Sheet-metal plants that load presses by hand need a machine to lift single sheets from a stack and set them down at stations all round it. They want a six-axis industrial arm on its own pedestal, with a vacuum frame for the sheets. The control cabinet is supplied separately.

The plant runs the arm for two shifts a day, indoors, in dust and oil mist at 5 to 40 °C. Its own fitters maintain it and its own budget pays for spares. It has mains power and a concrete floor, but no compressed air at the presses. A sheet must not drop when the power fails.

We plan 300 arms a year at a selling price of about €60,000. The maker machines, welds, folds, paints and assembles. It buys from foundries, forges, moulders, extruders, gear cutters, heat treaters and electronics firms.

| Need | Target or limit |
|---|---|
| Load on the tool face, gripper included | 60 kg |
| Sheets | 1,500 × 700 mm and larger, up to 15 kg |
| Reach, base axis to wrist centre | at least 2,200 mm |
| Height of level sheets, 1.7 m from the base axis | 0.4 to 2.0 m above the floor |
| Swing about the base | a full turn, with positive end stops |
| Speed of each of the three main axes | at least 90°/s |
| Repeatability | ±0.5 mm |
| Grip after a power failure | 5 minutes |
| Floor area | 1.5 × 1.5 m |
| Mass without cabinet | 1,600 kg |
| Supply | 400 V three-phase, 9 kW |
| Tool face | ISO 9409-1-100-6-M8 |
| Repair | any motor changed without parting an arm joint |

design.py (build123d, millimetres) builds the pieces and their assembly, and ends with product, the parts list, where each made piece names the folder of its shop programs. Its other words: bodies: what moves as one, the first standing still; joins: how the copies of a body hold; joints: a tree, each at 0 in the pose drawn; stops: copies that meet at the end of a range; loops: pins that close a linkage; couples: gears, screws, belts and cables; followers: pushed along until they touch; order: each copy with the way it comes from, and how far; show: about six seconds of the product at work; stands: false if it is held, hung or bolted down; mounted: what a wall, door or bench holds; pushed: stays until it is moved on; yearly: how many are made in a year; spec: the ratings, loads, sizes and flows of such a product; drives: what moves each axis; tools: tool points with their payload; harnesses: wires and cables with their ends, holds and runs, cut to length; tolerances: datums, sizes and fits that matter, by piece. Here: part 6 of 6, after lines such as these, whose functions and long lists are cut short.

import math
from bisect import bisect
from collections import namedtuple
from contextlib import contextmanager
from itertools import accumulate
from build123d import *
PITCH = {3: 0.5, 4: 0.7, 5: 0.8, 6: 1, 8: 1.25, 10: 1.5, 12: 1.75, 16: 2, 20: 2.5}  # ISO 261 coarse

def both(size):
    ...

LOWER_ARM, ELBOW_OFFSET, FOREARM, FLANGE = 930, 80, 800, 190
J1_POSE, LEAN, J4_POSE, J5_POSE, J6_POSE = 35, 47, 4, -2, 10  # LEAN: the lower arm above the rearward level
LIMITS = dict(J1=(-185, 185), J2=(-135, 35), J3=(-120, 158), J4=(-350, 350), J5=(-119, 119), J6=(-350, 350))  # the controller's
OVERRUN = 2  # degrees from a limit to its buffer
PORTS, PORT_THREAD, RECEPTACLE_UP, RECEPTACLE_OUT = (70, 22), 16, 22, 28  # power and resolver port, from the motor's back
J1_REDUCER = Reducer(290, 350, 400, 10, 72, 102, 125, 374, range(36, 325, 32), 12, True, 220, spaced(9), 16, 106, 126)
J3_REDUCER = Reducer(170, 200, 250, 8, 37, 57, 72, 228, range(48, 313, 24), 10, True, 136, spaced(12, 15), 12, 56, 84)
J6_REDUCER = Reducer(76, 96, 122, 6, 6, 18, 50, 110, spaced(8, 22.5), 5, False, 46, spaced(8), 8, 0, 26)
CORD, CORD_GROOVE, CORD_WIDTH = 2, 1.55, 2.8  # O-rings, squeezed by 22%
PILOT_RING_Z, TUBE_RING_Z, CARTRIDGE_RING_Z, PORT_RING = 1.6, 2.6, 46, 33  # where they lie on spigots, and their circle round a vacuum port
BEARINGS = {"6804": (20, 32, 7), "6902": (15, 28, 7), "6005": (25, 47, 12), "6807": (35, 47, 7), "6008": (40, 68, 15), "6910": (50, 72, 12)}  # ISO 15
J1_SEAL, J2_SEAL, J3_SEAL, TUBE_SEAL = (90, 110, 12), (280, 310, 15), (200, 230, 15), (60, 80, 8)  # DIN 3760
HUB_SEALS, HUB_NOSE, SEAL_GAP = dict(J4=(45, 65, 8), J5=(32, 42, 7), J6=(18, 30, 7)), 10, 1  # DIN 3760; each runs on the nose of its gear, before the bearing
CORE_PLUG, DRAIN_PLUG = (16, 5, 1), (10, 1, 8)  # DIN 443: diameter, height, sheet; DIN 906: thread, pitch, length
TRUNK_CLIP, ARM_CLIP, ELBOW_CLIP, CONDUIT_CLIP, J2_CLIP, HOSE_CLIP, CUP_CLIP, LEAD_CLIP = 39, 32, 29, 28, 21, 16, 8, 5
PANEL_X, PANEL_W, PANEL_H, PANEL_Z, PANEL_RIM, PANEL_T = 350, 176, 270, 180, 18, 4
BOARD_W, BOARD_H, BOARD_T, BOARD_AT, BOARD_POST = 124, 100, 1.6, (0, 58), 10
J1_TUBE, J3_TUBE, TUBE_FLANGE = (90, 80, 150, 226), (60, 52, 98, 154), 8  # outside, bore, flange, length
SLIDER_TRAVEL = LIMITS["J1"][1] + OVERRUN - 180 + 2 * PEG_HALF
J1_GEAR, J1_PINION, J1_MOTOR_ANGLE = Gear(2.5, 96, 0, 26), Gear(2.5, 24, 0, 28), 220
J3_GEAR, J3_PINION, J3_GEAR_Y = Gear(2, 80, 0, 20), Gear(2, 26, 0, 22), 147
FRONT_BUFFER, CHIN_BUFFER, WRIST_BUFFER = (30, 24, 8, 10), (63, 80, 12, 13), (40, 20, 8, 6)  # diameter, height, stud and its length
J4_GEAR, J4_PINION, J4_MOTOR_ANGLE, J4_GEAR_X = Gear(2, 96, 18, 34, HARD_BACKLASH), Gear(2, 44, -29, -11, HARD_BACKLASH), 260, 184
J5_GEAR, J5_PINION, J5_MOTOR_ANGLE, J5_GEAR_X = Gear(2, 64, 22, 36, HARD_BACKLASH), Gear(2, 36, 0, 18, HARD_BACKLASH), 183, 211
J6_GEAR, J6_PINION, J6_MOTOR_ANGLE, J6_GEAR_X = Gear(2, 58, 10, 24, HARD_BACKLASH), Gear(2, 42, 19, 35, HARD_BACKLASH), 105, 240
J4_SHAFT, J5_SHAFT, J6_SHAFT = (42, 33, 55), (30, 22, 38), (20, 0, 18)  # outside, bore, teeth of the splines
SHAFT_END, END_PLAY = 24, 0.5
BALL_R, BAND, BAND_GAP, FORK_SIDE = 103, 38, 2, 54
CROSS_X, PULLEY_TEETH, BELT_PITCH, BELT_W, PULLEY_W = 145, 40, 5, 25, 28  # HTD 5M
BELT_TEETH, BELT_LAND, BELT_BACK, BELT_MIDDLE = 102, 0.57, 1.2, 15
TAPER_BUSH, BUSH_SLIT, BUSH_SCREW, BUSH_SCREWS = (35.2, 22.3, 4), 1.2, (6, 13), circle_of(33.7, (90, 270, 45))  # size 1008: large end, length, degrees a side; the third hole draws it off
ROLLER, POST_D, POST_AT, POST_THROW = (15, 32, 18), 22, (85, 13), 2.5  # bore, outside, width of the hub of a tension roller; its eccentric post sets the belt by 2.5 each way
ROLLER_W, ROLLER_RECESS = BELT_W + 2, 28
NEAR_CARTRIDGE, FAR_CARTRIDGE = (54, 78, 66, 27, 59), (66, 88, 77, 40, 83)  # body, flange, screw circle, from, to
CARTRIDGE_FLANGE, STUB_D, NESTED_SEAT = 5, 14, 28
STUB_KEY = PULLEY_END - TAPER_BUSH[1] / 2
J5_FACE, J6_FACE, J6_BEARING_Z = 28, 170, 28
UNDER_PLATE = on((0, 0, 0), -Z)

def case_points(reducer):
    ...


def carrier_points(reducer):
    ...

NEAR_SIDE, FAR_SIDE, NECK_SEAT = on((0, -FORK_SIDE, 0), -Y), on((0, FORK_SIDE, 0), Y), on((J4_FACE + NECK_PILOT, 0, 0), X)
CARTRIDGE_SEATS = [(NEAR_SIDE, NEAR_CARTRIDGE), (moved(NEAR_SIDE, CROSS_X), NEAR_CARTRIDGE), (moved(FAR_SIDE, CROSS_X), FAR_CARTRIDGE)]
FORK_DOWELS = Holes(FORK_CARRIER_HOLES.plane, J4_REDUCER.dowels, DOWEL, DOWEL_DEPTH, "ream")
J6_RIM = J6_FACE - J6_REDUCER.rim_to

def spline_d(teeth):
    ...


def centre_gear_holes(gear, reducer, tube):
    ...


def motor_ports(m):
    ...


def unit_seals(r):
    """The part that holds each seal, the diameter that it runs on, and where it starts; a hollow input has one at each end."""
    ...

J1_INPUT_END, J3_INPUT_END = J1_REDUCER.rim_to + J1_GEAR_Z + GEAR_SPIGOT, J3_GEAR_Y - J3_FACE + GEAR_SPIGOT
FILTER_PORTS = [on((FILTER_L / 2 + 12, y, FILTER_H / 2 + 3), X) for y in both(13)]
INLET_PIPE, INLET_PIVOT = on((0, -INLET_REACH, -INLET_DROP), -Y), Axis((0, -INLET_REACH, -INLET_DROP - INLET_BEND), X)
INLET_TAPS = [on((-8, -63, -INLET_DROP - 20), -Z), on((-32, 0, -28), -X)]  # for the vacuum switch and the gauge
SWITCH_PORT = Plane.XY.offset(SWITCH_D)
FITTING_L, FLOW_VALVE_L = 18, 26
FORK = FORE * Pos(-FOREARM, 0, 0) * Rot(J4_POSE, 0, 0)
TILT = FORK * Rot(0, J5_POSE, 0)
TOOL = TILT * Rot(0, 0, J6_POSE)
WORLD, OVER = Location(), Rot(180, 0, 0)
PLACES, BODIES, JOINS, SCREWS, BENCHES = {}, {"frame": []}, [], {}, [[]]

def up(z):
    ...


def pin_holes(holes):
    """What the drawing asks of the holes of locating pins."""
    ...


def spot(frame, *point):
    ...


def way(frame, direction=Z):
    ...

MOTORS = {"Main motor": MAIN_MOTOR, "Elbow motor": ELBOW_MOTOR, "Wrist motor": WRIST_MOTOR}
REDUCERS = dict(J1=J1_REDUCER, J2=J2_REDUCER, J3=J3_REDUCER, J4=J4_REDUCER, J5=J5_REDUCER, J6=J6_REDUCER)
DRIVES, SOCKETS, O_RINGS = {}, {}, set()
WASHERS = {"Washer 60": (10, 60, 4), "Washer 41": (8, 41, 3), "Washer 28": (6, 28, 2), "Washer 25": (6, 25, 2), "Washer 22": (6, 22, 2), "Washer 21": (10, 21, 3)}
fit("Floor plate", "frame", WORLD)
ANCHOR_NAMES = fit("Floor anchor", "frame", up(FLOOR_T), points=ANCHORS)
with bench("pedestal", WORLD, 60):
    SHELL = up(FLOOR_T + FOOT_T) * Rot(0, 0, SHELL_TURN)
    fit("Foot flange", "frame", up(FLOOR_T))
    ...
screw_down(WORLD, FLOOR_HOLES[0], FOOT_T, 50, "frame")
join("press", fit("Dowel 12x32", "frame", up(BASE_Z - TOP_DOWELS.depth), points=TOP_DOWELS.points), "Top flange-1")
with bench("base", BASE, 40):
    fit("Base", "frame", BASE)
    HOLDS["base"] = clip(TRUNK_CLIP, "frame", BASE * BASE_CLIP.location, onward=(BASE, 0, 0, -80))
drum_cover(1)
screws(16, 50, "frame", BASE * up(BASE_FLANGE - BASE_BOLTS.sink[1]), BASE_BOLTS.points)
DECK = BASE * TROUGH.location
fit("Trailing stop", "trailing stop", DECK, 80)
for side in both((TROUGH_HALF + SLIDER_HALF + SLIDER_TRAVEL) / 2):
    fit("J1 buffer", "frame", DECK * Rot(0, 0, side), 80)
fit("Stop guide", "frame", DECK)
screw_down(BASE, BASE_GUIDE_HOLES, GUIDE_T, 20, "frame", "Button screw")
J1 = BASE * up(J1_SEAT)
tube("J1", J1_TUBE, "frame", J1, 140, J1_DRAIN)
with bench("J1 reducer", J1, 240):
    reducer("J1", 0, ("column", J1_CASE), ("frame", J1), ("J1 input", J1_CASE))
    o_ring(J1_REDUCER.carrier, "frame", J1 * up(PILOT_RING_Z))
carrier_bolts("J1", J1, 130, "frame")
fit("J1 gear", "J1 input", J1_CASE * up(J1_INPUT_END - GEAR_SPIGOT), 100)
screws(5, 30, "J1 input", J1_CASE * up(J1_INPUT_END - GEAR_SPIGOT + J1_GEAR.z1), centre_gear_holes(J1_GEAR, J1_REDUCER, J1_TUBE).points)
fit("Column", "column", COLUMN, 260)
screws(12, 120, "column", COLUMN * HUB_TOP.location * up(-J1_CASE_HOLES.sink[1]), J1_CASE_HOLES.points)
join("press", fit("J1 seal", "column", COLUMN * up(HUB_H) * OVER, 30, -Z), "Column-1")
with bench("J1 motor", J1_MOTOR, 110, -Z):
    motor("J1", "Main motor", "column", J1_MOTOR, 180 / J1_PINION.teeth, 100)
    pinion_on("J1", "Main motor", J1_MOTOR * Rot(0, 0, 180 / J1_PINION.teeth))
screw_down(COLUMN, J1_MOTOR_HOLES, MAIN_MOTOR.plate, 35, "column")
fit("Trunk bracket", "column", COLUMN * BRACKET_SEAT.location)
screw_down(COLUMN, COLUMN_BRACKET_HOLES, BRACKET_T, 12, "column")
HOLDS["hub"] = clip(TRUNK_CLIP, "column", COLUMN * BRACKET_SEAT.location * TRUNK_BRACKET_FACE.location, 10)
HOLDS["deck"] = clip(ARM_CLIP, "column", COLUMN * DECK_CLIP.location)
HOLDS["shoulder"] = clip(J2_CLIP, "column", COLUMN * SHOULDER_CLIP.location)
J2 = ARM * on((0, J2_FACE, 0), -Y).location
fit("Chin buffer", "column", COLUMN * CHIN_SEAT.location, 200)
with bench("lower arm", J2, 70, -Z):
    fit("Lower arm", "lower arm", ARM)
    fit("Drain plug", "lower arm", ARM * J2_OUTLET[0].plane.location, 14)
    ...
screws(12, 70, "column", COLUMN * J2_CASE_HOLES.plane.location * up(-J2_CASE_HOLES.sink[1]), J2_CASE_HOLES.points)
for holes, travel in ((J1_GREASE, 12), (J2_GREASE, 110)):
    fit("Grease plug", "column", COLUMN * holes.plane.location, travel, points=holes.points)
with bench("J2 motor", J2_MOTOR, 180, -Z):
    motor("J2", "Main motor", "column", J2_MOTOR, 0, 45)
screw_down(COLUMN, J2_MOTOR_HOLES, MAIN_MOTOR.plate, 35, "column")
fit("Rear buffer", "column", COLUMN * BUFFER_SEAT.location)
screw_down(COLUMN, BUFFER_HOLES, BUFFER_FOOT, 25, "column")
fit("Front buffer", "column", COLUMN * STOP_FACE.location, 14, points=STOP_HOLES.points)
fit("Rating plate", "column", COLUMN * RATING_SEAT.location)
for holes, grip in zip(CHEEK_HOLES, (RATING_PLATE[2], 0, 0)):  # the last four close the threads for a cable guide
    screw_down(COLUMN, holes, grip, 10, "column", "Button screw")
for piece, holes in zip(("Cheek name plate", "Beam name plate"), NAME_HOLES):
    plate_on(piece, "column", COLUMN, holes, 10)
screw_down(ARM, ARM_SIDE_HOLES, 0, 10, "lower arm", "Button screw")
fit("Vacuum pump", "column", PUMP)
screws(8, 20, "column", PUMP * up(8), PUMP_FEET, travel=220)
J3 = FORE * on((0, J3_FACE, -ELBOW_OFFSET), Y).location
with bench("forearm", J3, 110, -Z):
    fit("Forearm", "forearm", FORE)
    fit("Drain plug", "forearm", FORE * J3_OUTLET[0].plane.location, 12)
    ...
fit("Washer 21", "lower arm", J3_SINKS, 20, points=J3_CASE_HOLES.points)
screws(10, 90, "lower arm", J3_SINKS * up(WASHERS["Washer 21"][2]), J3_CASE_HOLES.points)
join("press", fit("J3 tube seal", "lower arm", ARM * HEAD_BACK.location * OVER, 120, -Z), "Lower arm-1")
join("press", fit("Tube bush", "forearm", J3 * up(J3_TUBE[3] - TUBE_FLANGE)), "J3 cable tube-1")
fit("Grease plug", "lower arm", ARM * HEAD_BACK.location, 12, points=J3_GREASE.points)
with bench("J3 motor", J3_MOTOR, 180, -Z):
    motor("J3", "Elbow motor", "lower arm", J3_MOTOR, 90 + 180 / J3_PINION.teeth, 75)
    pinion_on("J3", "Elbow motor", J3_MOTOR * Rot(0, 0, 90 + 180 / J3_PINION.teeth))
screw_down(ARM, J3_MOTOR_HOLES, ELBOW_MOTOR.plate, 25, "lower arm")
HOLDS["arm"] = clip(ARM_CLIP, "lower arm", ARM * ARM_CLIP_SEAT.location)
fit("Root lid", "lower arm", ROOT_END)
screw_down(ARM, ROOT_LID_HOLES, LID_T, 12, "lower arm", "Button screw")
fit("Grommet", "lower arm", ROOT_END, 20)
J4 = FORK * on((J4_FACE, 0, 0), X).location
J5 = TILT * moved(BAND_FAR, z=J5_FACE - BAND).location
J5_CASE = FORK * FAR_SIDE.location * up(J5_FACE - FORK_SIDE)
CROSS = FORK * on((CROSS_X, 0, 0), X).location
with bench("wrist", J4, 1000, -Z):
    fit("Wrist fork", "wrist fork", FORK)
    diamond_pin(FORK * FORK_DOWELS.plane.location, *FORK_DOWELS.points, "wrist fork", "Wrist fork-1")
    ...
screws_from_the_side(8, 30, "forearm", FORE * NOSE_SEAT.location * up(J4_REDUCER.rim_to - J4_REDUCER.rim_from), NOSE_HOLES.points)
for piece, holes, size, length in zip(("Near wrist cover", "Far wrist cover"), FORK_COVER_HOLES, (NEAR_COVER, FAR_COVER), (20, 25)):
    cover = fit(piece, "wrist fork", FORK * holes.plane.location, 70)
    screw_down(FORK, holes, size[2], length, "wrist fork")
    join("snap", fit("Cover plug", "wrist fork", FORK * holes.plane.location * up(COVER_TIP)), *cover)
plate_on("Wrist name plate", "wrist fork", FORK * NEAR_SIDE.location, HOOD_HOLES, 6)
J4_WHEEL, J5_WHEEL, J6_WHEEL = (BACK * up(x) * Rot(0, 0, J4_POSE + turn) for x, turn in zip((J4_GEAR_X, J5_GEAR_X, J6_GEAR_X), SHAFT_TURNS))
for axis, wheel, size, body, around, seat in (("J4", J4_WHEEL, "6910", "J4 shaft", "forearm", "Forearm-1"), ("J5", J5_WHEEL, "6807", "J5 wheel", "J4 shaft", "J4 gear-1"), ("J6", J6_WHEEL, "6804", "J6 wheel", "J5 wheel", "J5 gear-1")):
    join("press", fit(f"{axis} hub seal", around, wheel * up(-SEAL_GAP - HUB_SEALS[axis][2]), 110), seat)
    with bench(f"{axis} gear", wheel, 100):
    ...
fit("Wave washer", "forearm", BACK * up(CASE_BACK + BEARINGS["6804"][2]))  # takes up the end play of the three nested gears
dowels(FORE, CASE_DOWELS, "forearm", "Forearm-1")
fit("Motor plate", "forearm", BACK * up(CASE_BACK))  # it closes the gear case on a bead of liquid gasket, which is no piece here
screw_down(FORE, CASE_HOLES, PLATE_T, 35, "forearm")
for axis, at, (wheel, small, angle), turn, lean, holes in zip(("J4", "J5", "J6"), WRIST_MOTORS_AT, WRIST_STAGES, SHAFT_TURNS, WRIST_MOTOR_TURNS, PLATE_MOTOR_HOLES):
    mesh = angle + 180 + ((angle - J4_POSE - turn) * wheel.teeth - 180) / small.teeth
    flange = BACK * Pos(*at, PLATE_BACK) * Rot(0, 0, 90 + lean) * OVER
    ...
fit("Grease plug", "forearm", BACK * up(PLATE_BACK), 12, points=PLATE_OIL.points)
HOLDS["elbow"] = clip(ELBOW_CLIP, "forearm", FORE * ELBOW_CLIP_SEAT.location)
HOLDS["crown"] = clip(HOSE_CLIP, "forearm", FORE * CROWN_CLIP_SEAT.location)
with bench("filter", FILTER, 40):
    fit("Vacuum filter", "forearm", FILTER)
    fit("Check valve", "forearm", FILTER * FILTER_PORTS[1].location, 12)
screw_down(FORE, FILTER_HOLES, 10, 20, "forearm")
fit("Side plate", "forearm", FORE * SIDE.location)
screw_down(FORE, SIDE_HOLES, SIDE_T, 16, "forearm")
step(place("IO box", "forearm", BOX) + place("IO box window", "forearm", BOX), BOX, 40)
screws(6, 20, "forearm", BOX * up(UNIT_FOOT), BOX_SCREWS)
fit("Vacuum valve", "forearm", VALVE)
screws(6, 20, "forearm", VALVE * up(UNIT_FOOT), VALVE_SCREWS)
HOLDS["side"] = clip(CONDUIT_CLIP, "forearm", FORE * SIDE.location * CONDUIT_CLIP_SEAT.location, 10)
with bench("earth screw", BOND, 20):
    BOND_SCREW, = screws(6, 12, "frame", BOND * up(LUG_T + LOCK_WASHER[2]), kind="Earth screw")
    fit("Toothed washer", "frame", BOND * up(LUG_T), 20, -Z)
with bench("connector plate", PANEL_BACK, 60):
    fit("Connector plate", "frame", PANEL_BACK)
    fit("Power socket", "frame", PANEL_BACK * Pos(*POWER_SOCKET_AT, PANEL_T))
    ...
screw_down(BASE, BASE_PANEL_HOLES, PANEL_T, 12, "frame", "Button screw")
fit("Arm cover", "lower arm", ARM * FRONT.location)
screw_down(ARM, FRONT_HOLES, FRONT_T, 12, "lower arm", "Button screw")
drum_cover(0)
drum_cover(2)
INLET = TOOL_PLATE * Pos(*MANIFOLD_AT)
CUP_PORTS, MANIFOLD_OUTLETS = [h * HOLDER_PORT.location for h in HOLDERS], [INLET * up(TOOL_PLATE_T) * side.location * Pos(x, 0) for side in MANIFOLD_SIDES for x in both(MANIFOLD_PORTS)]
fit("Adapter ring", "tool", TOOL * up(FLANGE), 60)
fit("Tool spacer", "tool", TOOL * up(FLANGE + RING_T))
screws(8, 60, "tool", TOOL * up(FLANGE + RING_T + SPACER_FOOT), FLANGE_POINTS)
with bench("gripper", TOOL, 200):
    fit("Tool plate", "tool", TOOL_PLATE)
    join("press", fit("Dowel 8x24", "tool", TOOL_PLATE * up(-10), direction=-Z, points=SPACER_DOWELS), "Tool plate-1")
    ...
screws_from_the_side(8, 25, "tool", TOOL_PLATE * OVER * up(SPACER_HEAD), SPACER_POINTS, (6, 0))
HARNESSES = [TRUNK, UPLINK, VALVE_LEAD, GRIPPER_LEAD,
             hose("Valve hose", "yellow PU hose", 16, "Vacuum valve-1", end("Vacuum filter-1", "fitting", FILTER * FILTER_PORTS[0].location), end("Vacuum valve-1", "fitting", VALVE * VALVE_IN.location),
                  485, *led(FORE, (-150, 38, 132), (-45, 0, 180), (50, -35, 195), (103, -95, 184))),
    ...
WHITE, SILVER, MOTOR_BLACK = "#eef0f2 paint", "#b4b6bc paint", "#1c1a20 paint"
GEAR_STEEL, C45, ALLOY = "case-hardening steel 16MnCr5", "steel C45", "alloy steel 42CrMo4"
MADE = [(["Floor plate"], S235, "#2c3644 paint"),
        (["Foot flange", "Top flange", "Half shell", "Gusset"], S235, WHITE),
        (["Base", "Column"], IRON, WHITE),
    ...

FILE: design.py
MOTOR_DATA = {"Main motor": ("4.5 kW, 22 N m stall, 45 N m peak, 3000 rpm", 21000), "Elbow motor": ("2.8 kW, 10 N m stall, 24 N m peak, 3000 rpm", 11000), "Wrist motor": ("1.3 kW, 4.1 N m, 12.3 N m peak, 3000 rpm, 5000 at most", 5000)}
MOTOR_SHARES = {"housing": 0.26, "stator": 0.4, "rotor": 0.22, "brake": 0.1, "resolver": 0.02}
REDUCER_DATA = dict(J1=("hollow ", 35, 2500, 56000), J2=("", 171, 3136, 44000), J3=("hollow ", 47, 1176, 19500), J4=("hollow ", 41, 400, 6400), J5=("", 59, 290, 4700), J6=("", 41, 167, 3000))  # ratio, rated N m, grams
REDUCER_SHARES = {"": {"case": 0.39, "carrier": 0.57, "input": 0.04}, "hollow ": {"case": 0.38, "carrier": 0.53, "input": 0.09}}
REDUCER_SEALS = dict(J1=" and output seal", J2="", J3="", J4=", sealed at both ends", J5=", sealed at both ends", J6=" and output seal")
REDUCER_NAMES = {axis: f"{kind}cycloidal reducer with main bearings{REDUCER_SEALS[axis]}, {ratio} to 1, {torque} N m" for axis, (kind, ratio, torque, _) in REDUCER_DATA.items()}


def bought(name, material, finish, grams, threads=(), **words):
    return {"bought": name, "material": material, "finish": finish, "grams": round(grams, 1), **({"threads": list(threads)} if threads else {}), **words}


def threads(d, plane, depth, points=((0, 0),), male=False, pitch=None):
    return [{"male": male, "d": d, "pitch": pitch or PITCH[d], "from": spot(plane.location, *p, 0), "to": spot(plane.location, *p, -depth)} for p in points]


def stud(d, length, pitch=None):
    return threads(d, Plane.XY, length, male=True, pitch=pitch)


UNIT_THREADS = {"J1 reducer input": threads(5, Plane.XY.offset(J1_INPUT_END), 16, centre_gear_holes(J1_GEAR, J1_REDUCER, J1_TUBE).points),
                "J3 reducer input": threads(5, Plane.XY.offset(J3_INPUT_END), 16, centre_gear_holes(J3_GEAR, J3_REDUCER, J3_TUBE).points),
                "J6 reducer carrier": threads(J6_REDUCER.out_screw, UNDER_PLATE, 16, carrier_points(J6_REDUCER)),
                **{f"{axis} reducer case": threads(r.case_screw, Plane.XY.offset(r.rim_to), r.rim_to - r.rim_from, case_points(r)) for axis, r in REDUCERS.items() if r.case_tapped},
                **{f"{size} rotor": threads(m.draw, Plane.XY.offset(m.reach), 22) for size, m in MOTORS.items()},
                **{f"{size} housing": [t for port in motor_ports(m) for t in threads(PORT_THREAD, port, 8, pitch=1.5)] for size, m in MOTORS.items()}}
PIECES = {
    **{name: {"folder": name.lower().replace(" ", "_"), "material": material, "finish": finish} for names, material, finish in MADE for name in names},
    **{f"{size} {part}": bought(f"AC servo motor 400 V, {rating}, with shaft seal, 24 V brake, resolver and thermistor as thermal protector", "steel", {"housing": MOTOR_BLACK, "stator": "copper"}.get(part, "steel"), grams * share, UNIT_THREADS.get(f"{size} {part}"))
       for size, (rating, grams) in MOTOR_DATA.items() for part, share in MOTOR_SHARES.items()},
    **{f"{axis} reducer {part}": bought(REDUCER_NAMES[axis], "alloy steel", "grey steel", grams * share, UNIT_THREADS.get(f"{axis} reducer {part}"))
       for axis, (kind, _, _, grams) in REDUCER_DATA.items() for part, share in REDUCER_SHARES[kind].items()},
    **{f"{axis} reducer {holder} seal": bought(REDUCER_NAMES[axis], "rubber", "black rubber", d / 10) for axis, r in REDUCERS.items() for holder, d, _ in unit_seals(r)},
    **{f"Bearing {size} {ring} ring": bought(f"sealed ball bearing {size} C3, {d} x {outside} x {width}", "bearing steel", "steel", (outside ** 2 - d ** 2) * width / 480)
       for size, (d, outside, width) in BEARINGS.items() for ring in ("inner", "outer")},
    **{name: bought("rotary shaft seal {} x {} x {}, type A, nbr".format(*size), "rubber", "black rubber", grams)
       for name, size, grams in (("J1 seal", J1_SEAL, 80), ("J2 seal", J2_SEAL, 420), ("J3 seal", J3_SEAL, 280), ("J3 tube seal", TUBE_SEAL, 38), *((f"{axis} hub seal", size, size[0] / 2) for axis, size in HUB_SEALS.items()))},
    **{f"O-ring {d:.0f}": bought(f"O-ring {0.98 * d - 3:.0f} x {CORD}, nbr", "rubber", "black rubber", d / 80) for d in sorted(O_RINGS)},
    **{name: {"bought": "{} M{}x{}".format(*size), "finish": "zinc steel" if name in ("Cap screw M12x70", "Button screw M6x12", "Earth screw M6x12", "Earth screw M6x16") else "blackened steel"} for name, size in SCREWS.items()},
    **{name: bought("hardened washer M{} x {} x {}".format(*size), "steel", "steel", size[1] ** 2 * size[2] / 170) for name, size in WASHERS.items()},
    **{f"Cable clip {d}": bought(f"P-clip {d} mm, rubber-lined steel, M6", "steel", "zinc steel", 0.7 * d) for d in (TRUNK_CLIP, ARM_CLIP, ELBOW_CLIP, CONDUIT_CLIP, J2_CLIP, HOSE_CLIP, CUP_CLIP, LEAD_CLIP)},
    "Dowel 8x24": {"bought": "ISO2338 8x24"},
    "Diamond pin 8x24": bought("diamond locating pin 8 m6 x 24, head 7.95 x 10, hardened and ground", "steel", "steel", 8),
    "Dowel 8x50": {"bought": "ISO2338 8x50"},
    "Dowel 12x32": {"bought": "ISO2338 12x32"},
    "Earth nut": {"bought": "ISO4032 M6"},
    "Parallel key": bought("parallel key DIN6885 A 5 x 5 x 18, steel C45", C45, "steel", 3.3),
    "Circlip": bought("shaft circlip DIN 471 25 x 1.2, groove 23.9 x 1.3", "spring steel", "blackened steel", 1.8),
    "Wave washer": bought("wave spring washer for bearing 6201, 31.6 x 26.4 x 0.4, 50 N", "spring steel", "steel", 0.7, flexible=True),
    "Port ring": bought(f"O-ring {PORT_RING - CORD} x {CORD}, nbr", "rubber", "black rubber", 0.4),
    **{f"{kind} pulley{part}": bought(f"timing pulley HTD 5M, {PULLEY_TEETH} teeth, {BELT_W} mm belt, {flanges}, with taper clamping bush 1008, bore {STUB_D}, keyway", material, material, grams)
       for kind, flanges, rim in (("Flanged", "two flanges", 155), ("Plain", "no flanges", 148)) for part, material, grams in (("", "aluminium", rim), (" bush", "steel", 127))},
    **{f"Tension roller {part}": bought("smooth belt idler on two sealed ball bearings, {} x {} x {}".format(*ROLLER[:2], ROLLER_W), "bearing steel", "steel", grams) for part, grams in (("hub", 28), ("shell", 60))},
    "Toothed belt": bought(f"timing belt round-tooth {BELT_PITCH} mm, {BELT_W} wide, endless, {BELT_TEETH * BELT_PITCH} long, {BELT_TEETH} teeth", "rubber", "black rubber", 43, flexible=True),
    "Angle socket": bought("M23 angle socket for servo motors, swivelling, 630 V 28 A", "zinc", "nickel", 90, stud(PORT_THREAD, 7, 1.5)),
    "Floor anchor": bought("bonded floor anchor M16 with nut and washer", "steel", "zinc steel", 140),
    "Grease plug": bought("screw plug M10 with bonded seal", "steel", "zinc steel", 10, stud(10, 8)),
    "Drain plug": bought("taper screw plug DIN 906 M10x1, with thread sealant", "steel", "zinc steel", 4, stud(DRAIN_PLUG[0], DRAIN_PLUG[2], DRAIN_PLUG[1])),
    "Grommet": bought("rubber grommet for a 90 mm hole", "rubber", "black rubber", 35),
    "Cover plug": bought("rubber blanking plug 36 mm", "rubber", "black rubber", 8),
    "Rear buffer": bought("polyurethane stop buffer on a steel foot, 164 x 76 x 90", "polyurethane", "black rubber", 1300),
    "Front buffer": bought("polyurethane buffer 30 x 24 with stud M8", "polyurethane", "black rubber", 32, stud(*FRONT_BUFFER[2:])),
    "Chin buffer": bought("polyurethane buffer 63 x 80 with stud M12", "polyurethane", "black rubber", 380, stud(*CHIN_BUFFER[2:])),
    "Wrist buffer": bought("polyurethane buffer 40 x 20 with stud M8", "polyurethane", "black rubber", 48, stud(*WRIST_BUFFER[2:])),
    "Elbow buffer": bought("polyurethane ring buffer 125 x 42 x 50", "polyurethane", "black rubber", 660),
    "J1 buffer": bought("cellular polyurethane buffer bar 60 x 56 x 250", "polyurethane", "#c8b070 plastic", 550),
    "Arm liner": bought("rubber edge strip 17 x 4, cut to length", "rubber", "black rubber", 36),
    "Elbow liner": bought("rubber edge strip 20 x 4, cut to length", "rubber", "black rubber", 30),
    "Tube bush": bought("cable protection bush 70 x 52 for a 60 mm tube", "PA6", "black plastic", 29),
    "Core plug": bought("cup plug DIN 443 16, with sealant", "steel", "zinc steel", 3),
    "Toothed washer": bought("toothed lock washer DIN 6797 A 6.4", "spring steel", "zinc steel", 0.3),
    "Power socket": bought("heavy-duty panel socket size 16 B, 40 contacts, 500 V 16 A, with an earth bar of 9 terminals and 6 screen clamps", "aluminium", "grey paint", 260),
    "Signal socket": bought("M23 panel socket, 12 pins, 160 V 7 A", "brass", "nickel", 50, stud(20, 12, 1.5)),
    "Socket nut": bought("lock nut M20x1.5", "brass", "nickel", 6, threads(20, Plane.XY.offset(4), 4, pitch=1.5)),
    "Standoff": bought("hexagon standoff M3 x 10, male and female", "brass", "nickel", 2, stud(3, PANEL_T) + threads(3, Plane.XY.offset(BOARD_POST), 7)),
    "Slot nut": bought("T-slot nut for profile, slot 8, M8, steel", "mild steel", "zinc steel", 12.6, threads(8, Plane.XY.offset(1.2), 7.6)),
    "Slot nut M6": bought("T-slot nut for profile, slot 8, M6, steel", "mild steel", "zinc steel", 13.9, threads(6, Plane.XY.offset(1.2), 7.6)),
    "End cap": bought("end cap for profile 80 x 80", "PA6", "#4a5578 plastic", 30),
    "Vacuum pump": bought("dry rotary vane vacuum pump 16 m3/h, 400 V 550 W", "aluminium", "#55535c paint", 19000),
    "Vacuum filter": bought("vacuum filter for 16 mm hose", "PA6", "grey plastic", 160, threads(PORT_THREAD, FILTER_PORTS[1], 10, pitch=1.5)),
    "Check valve": bought("vacuum check valve M16x1.5 with sealing ring for 16 mm hose", "aluminium", "aluminium", 40, stud(PORT_THREAD, 9, 1.5)),
    "Vacuum valve": bought("3/2 vacuum solenoid valve, bistable, two coils, 24 V 8 W", "aluminium", "#9aa2b8 paint", 900),
    "IO box": bought("fieldbus input and output box IP65, 24 V 5 W", "PC", "#c4c6c8 plastic", 1300),
    "IO box window": bought("fieldbus input and output box IP65, 24 V 5 W", "PC", "#2a3038 plastic", 65),
    "Inlet elbow": bought("flanged elbow with a swivelling mouth for 27 mm hose", "aluminium", "black paint", 380, [t for tap in INLET_TAPS for t in threads(10, tap, 8)]),  # the swivel, which takes the twist of J4 and J6 off the hose, is drawn fixed
    "Vacuum switch": bought("vacuum switch 24 V 1 W", "PA6", "black plastic", 120, threads(10, SWITCH_PORT, 8)),
    "Vacuum gauge": bought("vacuum gauge 40 mm, M10 at the back", "ABS", "white plastic", 40, stud(10, 7)),
    "Sheet sensor": bought("photoelectric sheet sensor 24 V 1 W", "PA6", "black plastic", 90),
    "Suction cup": bought("vacuum suction cup 150 mm, flat, nitrile, M12 male with sealing ring, 600 N", "rubber", "#78828a plastic", 260, stud(12, 8)),
    "Push-in fitting": bought("push-in fitting M10 with sealing ring for 8 mm hose", "brass", "nickel", 16, stud(10, 7)),
    "Flow valve": bought("self-closing vacuum flow valve, push-in fitting M10 with sealing ring for 8 mm hose", "brass", "nickel", 24, stud(10, 7)),
    "Corner bracket": bought("angle bracket 80 x 80 x 38 for profile, slot 8", "aluminium", "aluminium", 140),
}


CLEAR_POSE = {"J3": {"J2": 135 - LEAN, "J5": -20}, **{axis: {"J2": 90 - LEAN, "J3": LEAN - 135} for axis in ("J4", "J5")}}


def hinge(name, on_body, frame, moves=None, limits=None):
    return {"name": name, "type": "hinge", "on": on_body, "moves": moves or name, "at": spot(frame), "axis": way(frame), **({"range": limits, "after": {axis: CLEAR_POSE.get(name, {}).get(axis, 0) for axis in REDUCERS if axis != name}} if limits else {})}


def geared(follows, drive, ratio, *between):
    return {"follows": follows, "drive": drive, "ratio": ratio, "between": list(between)}


def reduced(follows, axis, sign):
    return {**geared(follows, axis, sign * REDUCER_DATA[axis][1], f"{axis} reducer input-1", f"{axis} reducer carrier-1"), "unit": True}


def spur(axis, drive, wheel, small):
    return geared(f"{axis} rotor", drive, -wheel.teeth / small.teeth, f"{axis} pinion-1", f"{axis} gear-1")


def keyed(hub, shaft, frame):
    return {"between": [hub, shaft], "at": spot(frame), "axis": way(frame)}


CENTRE_PULLEY = FORK * NEAR_SIDE.location * up(NEAR_CARTRIDGE[4] - FORK_SIDE + STUB_KEY)
POSE = dict(J1=0, J2=LEAN - 180, J3=180 - LEAN, J4=J4_POSE, J5=90 + J5_POSE, J6=J6_POSE)  # as the controller counts them
STOPS = {"J2": [("Lower arm-1", "Rear buffer-1"), ("Lower arm-1", "Chin buffer-1")], "J3": [("Elbow buffer-1", "Lower arm-1"), ("Elbow buffer-1", "Arm cover-1")],
         "J5": [("Tilting body-1", "Wrist buffer-1"), ("Tilting body-1", "Wrist buffer-2")], "trailing stop": [("Trailing stop-1", "J1 buffer-1"), ("Trailing stop-1", "J1 buffer-2")]}
RANGES = {"trailing stop": list(both(SLIDER_TRAVEL)), **{axis: [limit + past - POSE[axis] for limit, past in zip(LIMITS[axis], both(0 if axis in ("J4", "J6") else OVERRUN))] for axis in LIMITS}}
product = {
    "name": "Pedestal-mounted six-axis arm with vacuum frame",
    "yearly": 300,
    "pieces": PIECES,
    "bodies": BODIES,
    "joins": JOINS,  # lip seals are drawn as they sit, without the 0.3 by which their rubber is pressed
    # J1, J2, J3 and J5 end on their buffers, just past the controller's limits; the program keeps the frame clear of the arm
    "joints": [hinge("J1", "frame", J1 * up(70), "column", RANGES["J1"]),
               hinge("J2", "column", J2 * up(70), "lower arm", RANGES["J2"]),
               hinge("J3", "lower arm", J3 * up(45) * OVER, "forearm", RANGES["J3"]),
               hinge("J4", "forearm", J4 * up(40), "wrist fork", RANGES["J4"]),
               hinge("J5", "wrist fork", J5 * up(-J5_FACE), "tilting body", RANGES["J5"]),
               hinge("J6", "tilting body", TOOL * up(J6_RIM), "tool", RANGES["J6"]),
               hinge("trailing stop", "frame", DECK, limits=RANGES["trailing stop"]),
               hinge("J1 input", "column", J1 * up(70)),
               hinge("J3 input", "lower arm", J3 * up(45)),
               hinge("J4 shaft", "forearm", J4_WHEEL),
               hinge("J5 shaft", "wrist fork", J4),
               hinge("J6 shaft", "wrist fork", CROSS * up(NESTED_SEAT)),
               hinge("J5 cross shaft", "wrist fork", FORK * CARTRIDGE_SEATS[2][0].location),
               hinge("J5 input", "wrist fork", J5_CASE * up(30)),
               hinge("J6 cross shaft", "wrist fork", FORK * CARTRIDGE_SEATS[1][0].location),
               hinge("J6 centre shaft", "tilting body", FORK * NEAR_SIDE.location),
               hinge("J6 input", "tilting body", TILT * up(J6_BEARING_Z)),
               hinge("J6 centre pulley", "wrist fork", CENTRE_PULLEY),
               *(hinge(f"{axis} roller", "wrist fork", seat * up(ROLLER[2] / 2)) for axis, seat in zip(("J5", "J6"), PLACES["Tension roller hub"])),
               hinge("J5 wheel", "forearm", J5_WHEEL),
               hinge("J6 wheel", "forearm", J6_WHEEL),
               *(hinge(f"{axis} rotor", body, DRIVES[axis][1] * OVER) for axis, body in zip(REDUCERS, ("column", "column", "lower arm", "forearm", "forearm", "forearm")))],
    "stops": [{"joint": joint, "at": at, "between": list(pair)} for joint, pairs in STOPS.items() for at, pair in zip(RANGES[joint], pairs)],
    "followers": [{"joint": "trailing stop", "between": ["Trailing stop-1", "Column-1"], "pushed": True}],
    "loops": [keyed("J5 wheel", "J5 shaft", J5_WHEEL * Pos(spline_d(J5_SHAFT[2]) / 2, 0, SHAFT_END - HUB_NOSE - 5)),
              keyed("J6 wheel", "J6 shaft", J6_WHEEL * Pos(spline_d(J6_SHAFT[2]) / 2, 0, SHAFT_END - HUB_NOSE - 5)),
              keyed("J6 centre pulley", "J6 centre shaft", CENTRE_PULLEY * Pos(*BUSH_SCREWS[0], BUSH_SCREW[1] / 3))],
    "couples": [reduced("J1 input", "J1", 1), spur("J1", "J1 input", J1_GEAR, J1_PINION),
                reduced("J2 rotor", "J2", 1),
                reduced("J3 input", "J3", 1), spur("J3", "J3 input", J3_GEAR, J3_PINION),
                reduced("J4 shaft", "J4", -1), spur("J4", "J4 shaft", J4_GEAR, J4_PINION),
                reduced("J5 input", "J5", -1),
                {"follows": "J5 cross shaft", "drive": "J5 input", "between": ["Flanged pulley-1", "Plain pulley-2"], "belt": "Toothed belt-1"},
                {"follows": "J5 roller", "drive": "J5 input", "between": ["Tension roller shell-1", "Plain pulley-2"], "belt": "Toothed belt-1", "crossed": True},  # it runs on the belt's back
                geared("J5 shaft", "J5 cross shaft", -1, "J5 drive mitre-1", "J5 cross mitre-1"), spur("J5", "J5 wheel", J5_GEAR, J5_PINION),
                reduced("J6 input", "J6", -1),
                geared("J6 centre shaft", "J6 input", -1, "J6 cross mitre-2", "J6 input mitre-1"),
                {"follows": "J6 cross shaft", "drive": "J6 centre pulley", "between": ["Flanged pulley-2", "Plain pulley-1"], "belt": "Toothed belt-2"},
                {"follows": "J6 roller", "drive": "J6 centre pulley", "between": ["Tension roller shell-2", "Plain pulley-1"], "belt": "Toothed belt-2", "crossed": True},  # it runs on the belt's back
                geared("J6 shaft", "J6 cross shaft", -1, "J6 drive mitre-1", "J6 cross mitre-1"), spur("J6", "J6 wheel", J6_GEAR, J6_PINION)],
    # rated: what an axis holds without end; its top speed is for the second or so of a move
    # motor torque x ratio (140, 171, 145, 89, 105, 57) x 0.75 to 0.83, and no more than the reducer bears; the J6 motor turns with J4 as well as with J5
    "drives": [{"joint": axis, "by": DRIVES[axis][0], "rated": rated, "peak": peak, "speed": speed, "brake": True, **words}
               for axis, rated, peak, speed, words in (("J1", 2300, 4000, 128, {}), ("J2", 3100, 6000, 102, {}), ("J3", 1150, 2500, 128, {}),
                                                       ("J4", 300, 900, 260, {}), ("J5", 290, 610, 245, {"with": "J4"}), ("J6", 167, 334, 322, {"with": "J5"}))],
    "tools": [{"on": "Tool flange-1", "at": spot(TOOL, 0, 0, FLANGE), "payload_kg": 60}],  # the gripper counts within it
    "tolerances": {"Wrist fork": pin_holes(FORK_DOWELS)},
    "harnesses": HARNESSES,
    "order": BENCHES[0],
    "show": [{"move": {"J1": -30, "J2": 55, "J3": -40, "J4": -4, "J5": -90, "J6": -10}, "seconds": 1.3},
             {"move": {"J1": -30, "J2": 90, "J3": -35, "J4": -4, "J5": -123, "J6": -10}, "seconds": 0.9},
             {"move": {"J1": 20, "J2": 55, "J3": -35, "J4": -4, "J5": -158, "J6": 35}, "seconds": 1.0},
             {"move": {"J1": 75, "J2": 88, "J3": -38, "J4": -4, "J5": -128, "J6": 80}, "seconds": 1.1},
             {"move": {"J1": 40, "J2": 40, "J3": -55, "J4": 90, "J5": -50, "J6": 40}, "seconds": 1.1},
             {"move": {"J1": 0, "J2": 0, "J3": 0, "J4": 0, "J5": 0, "J6": 0}, "seconds": 1.1}],
    "stands": False,
    "mounted": ["Floor plate-1", *ANCHOR_NAMES],
    "spec": {"grams": 1348000, "volts": 400, "watts": 9000,
             "flows": [{"of": "air", "bar": 0.8, "in": spot(INLET * INLET_PIPE.location), "out": spot(MANIFOLD_OUTLETS[0], 0, 0, FITTING_L - 2), "bore": 4}]},  # the 0.8 bar are a vacuum, and the air runs toward the elbow
}
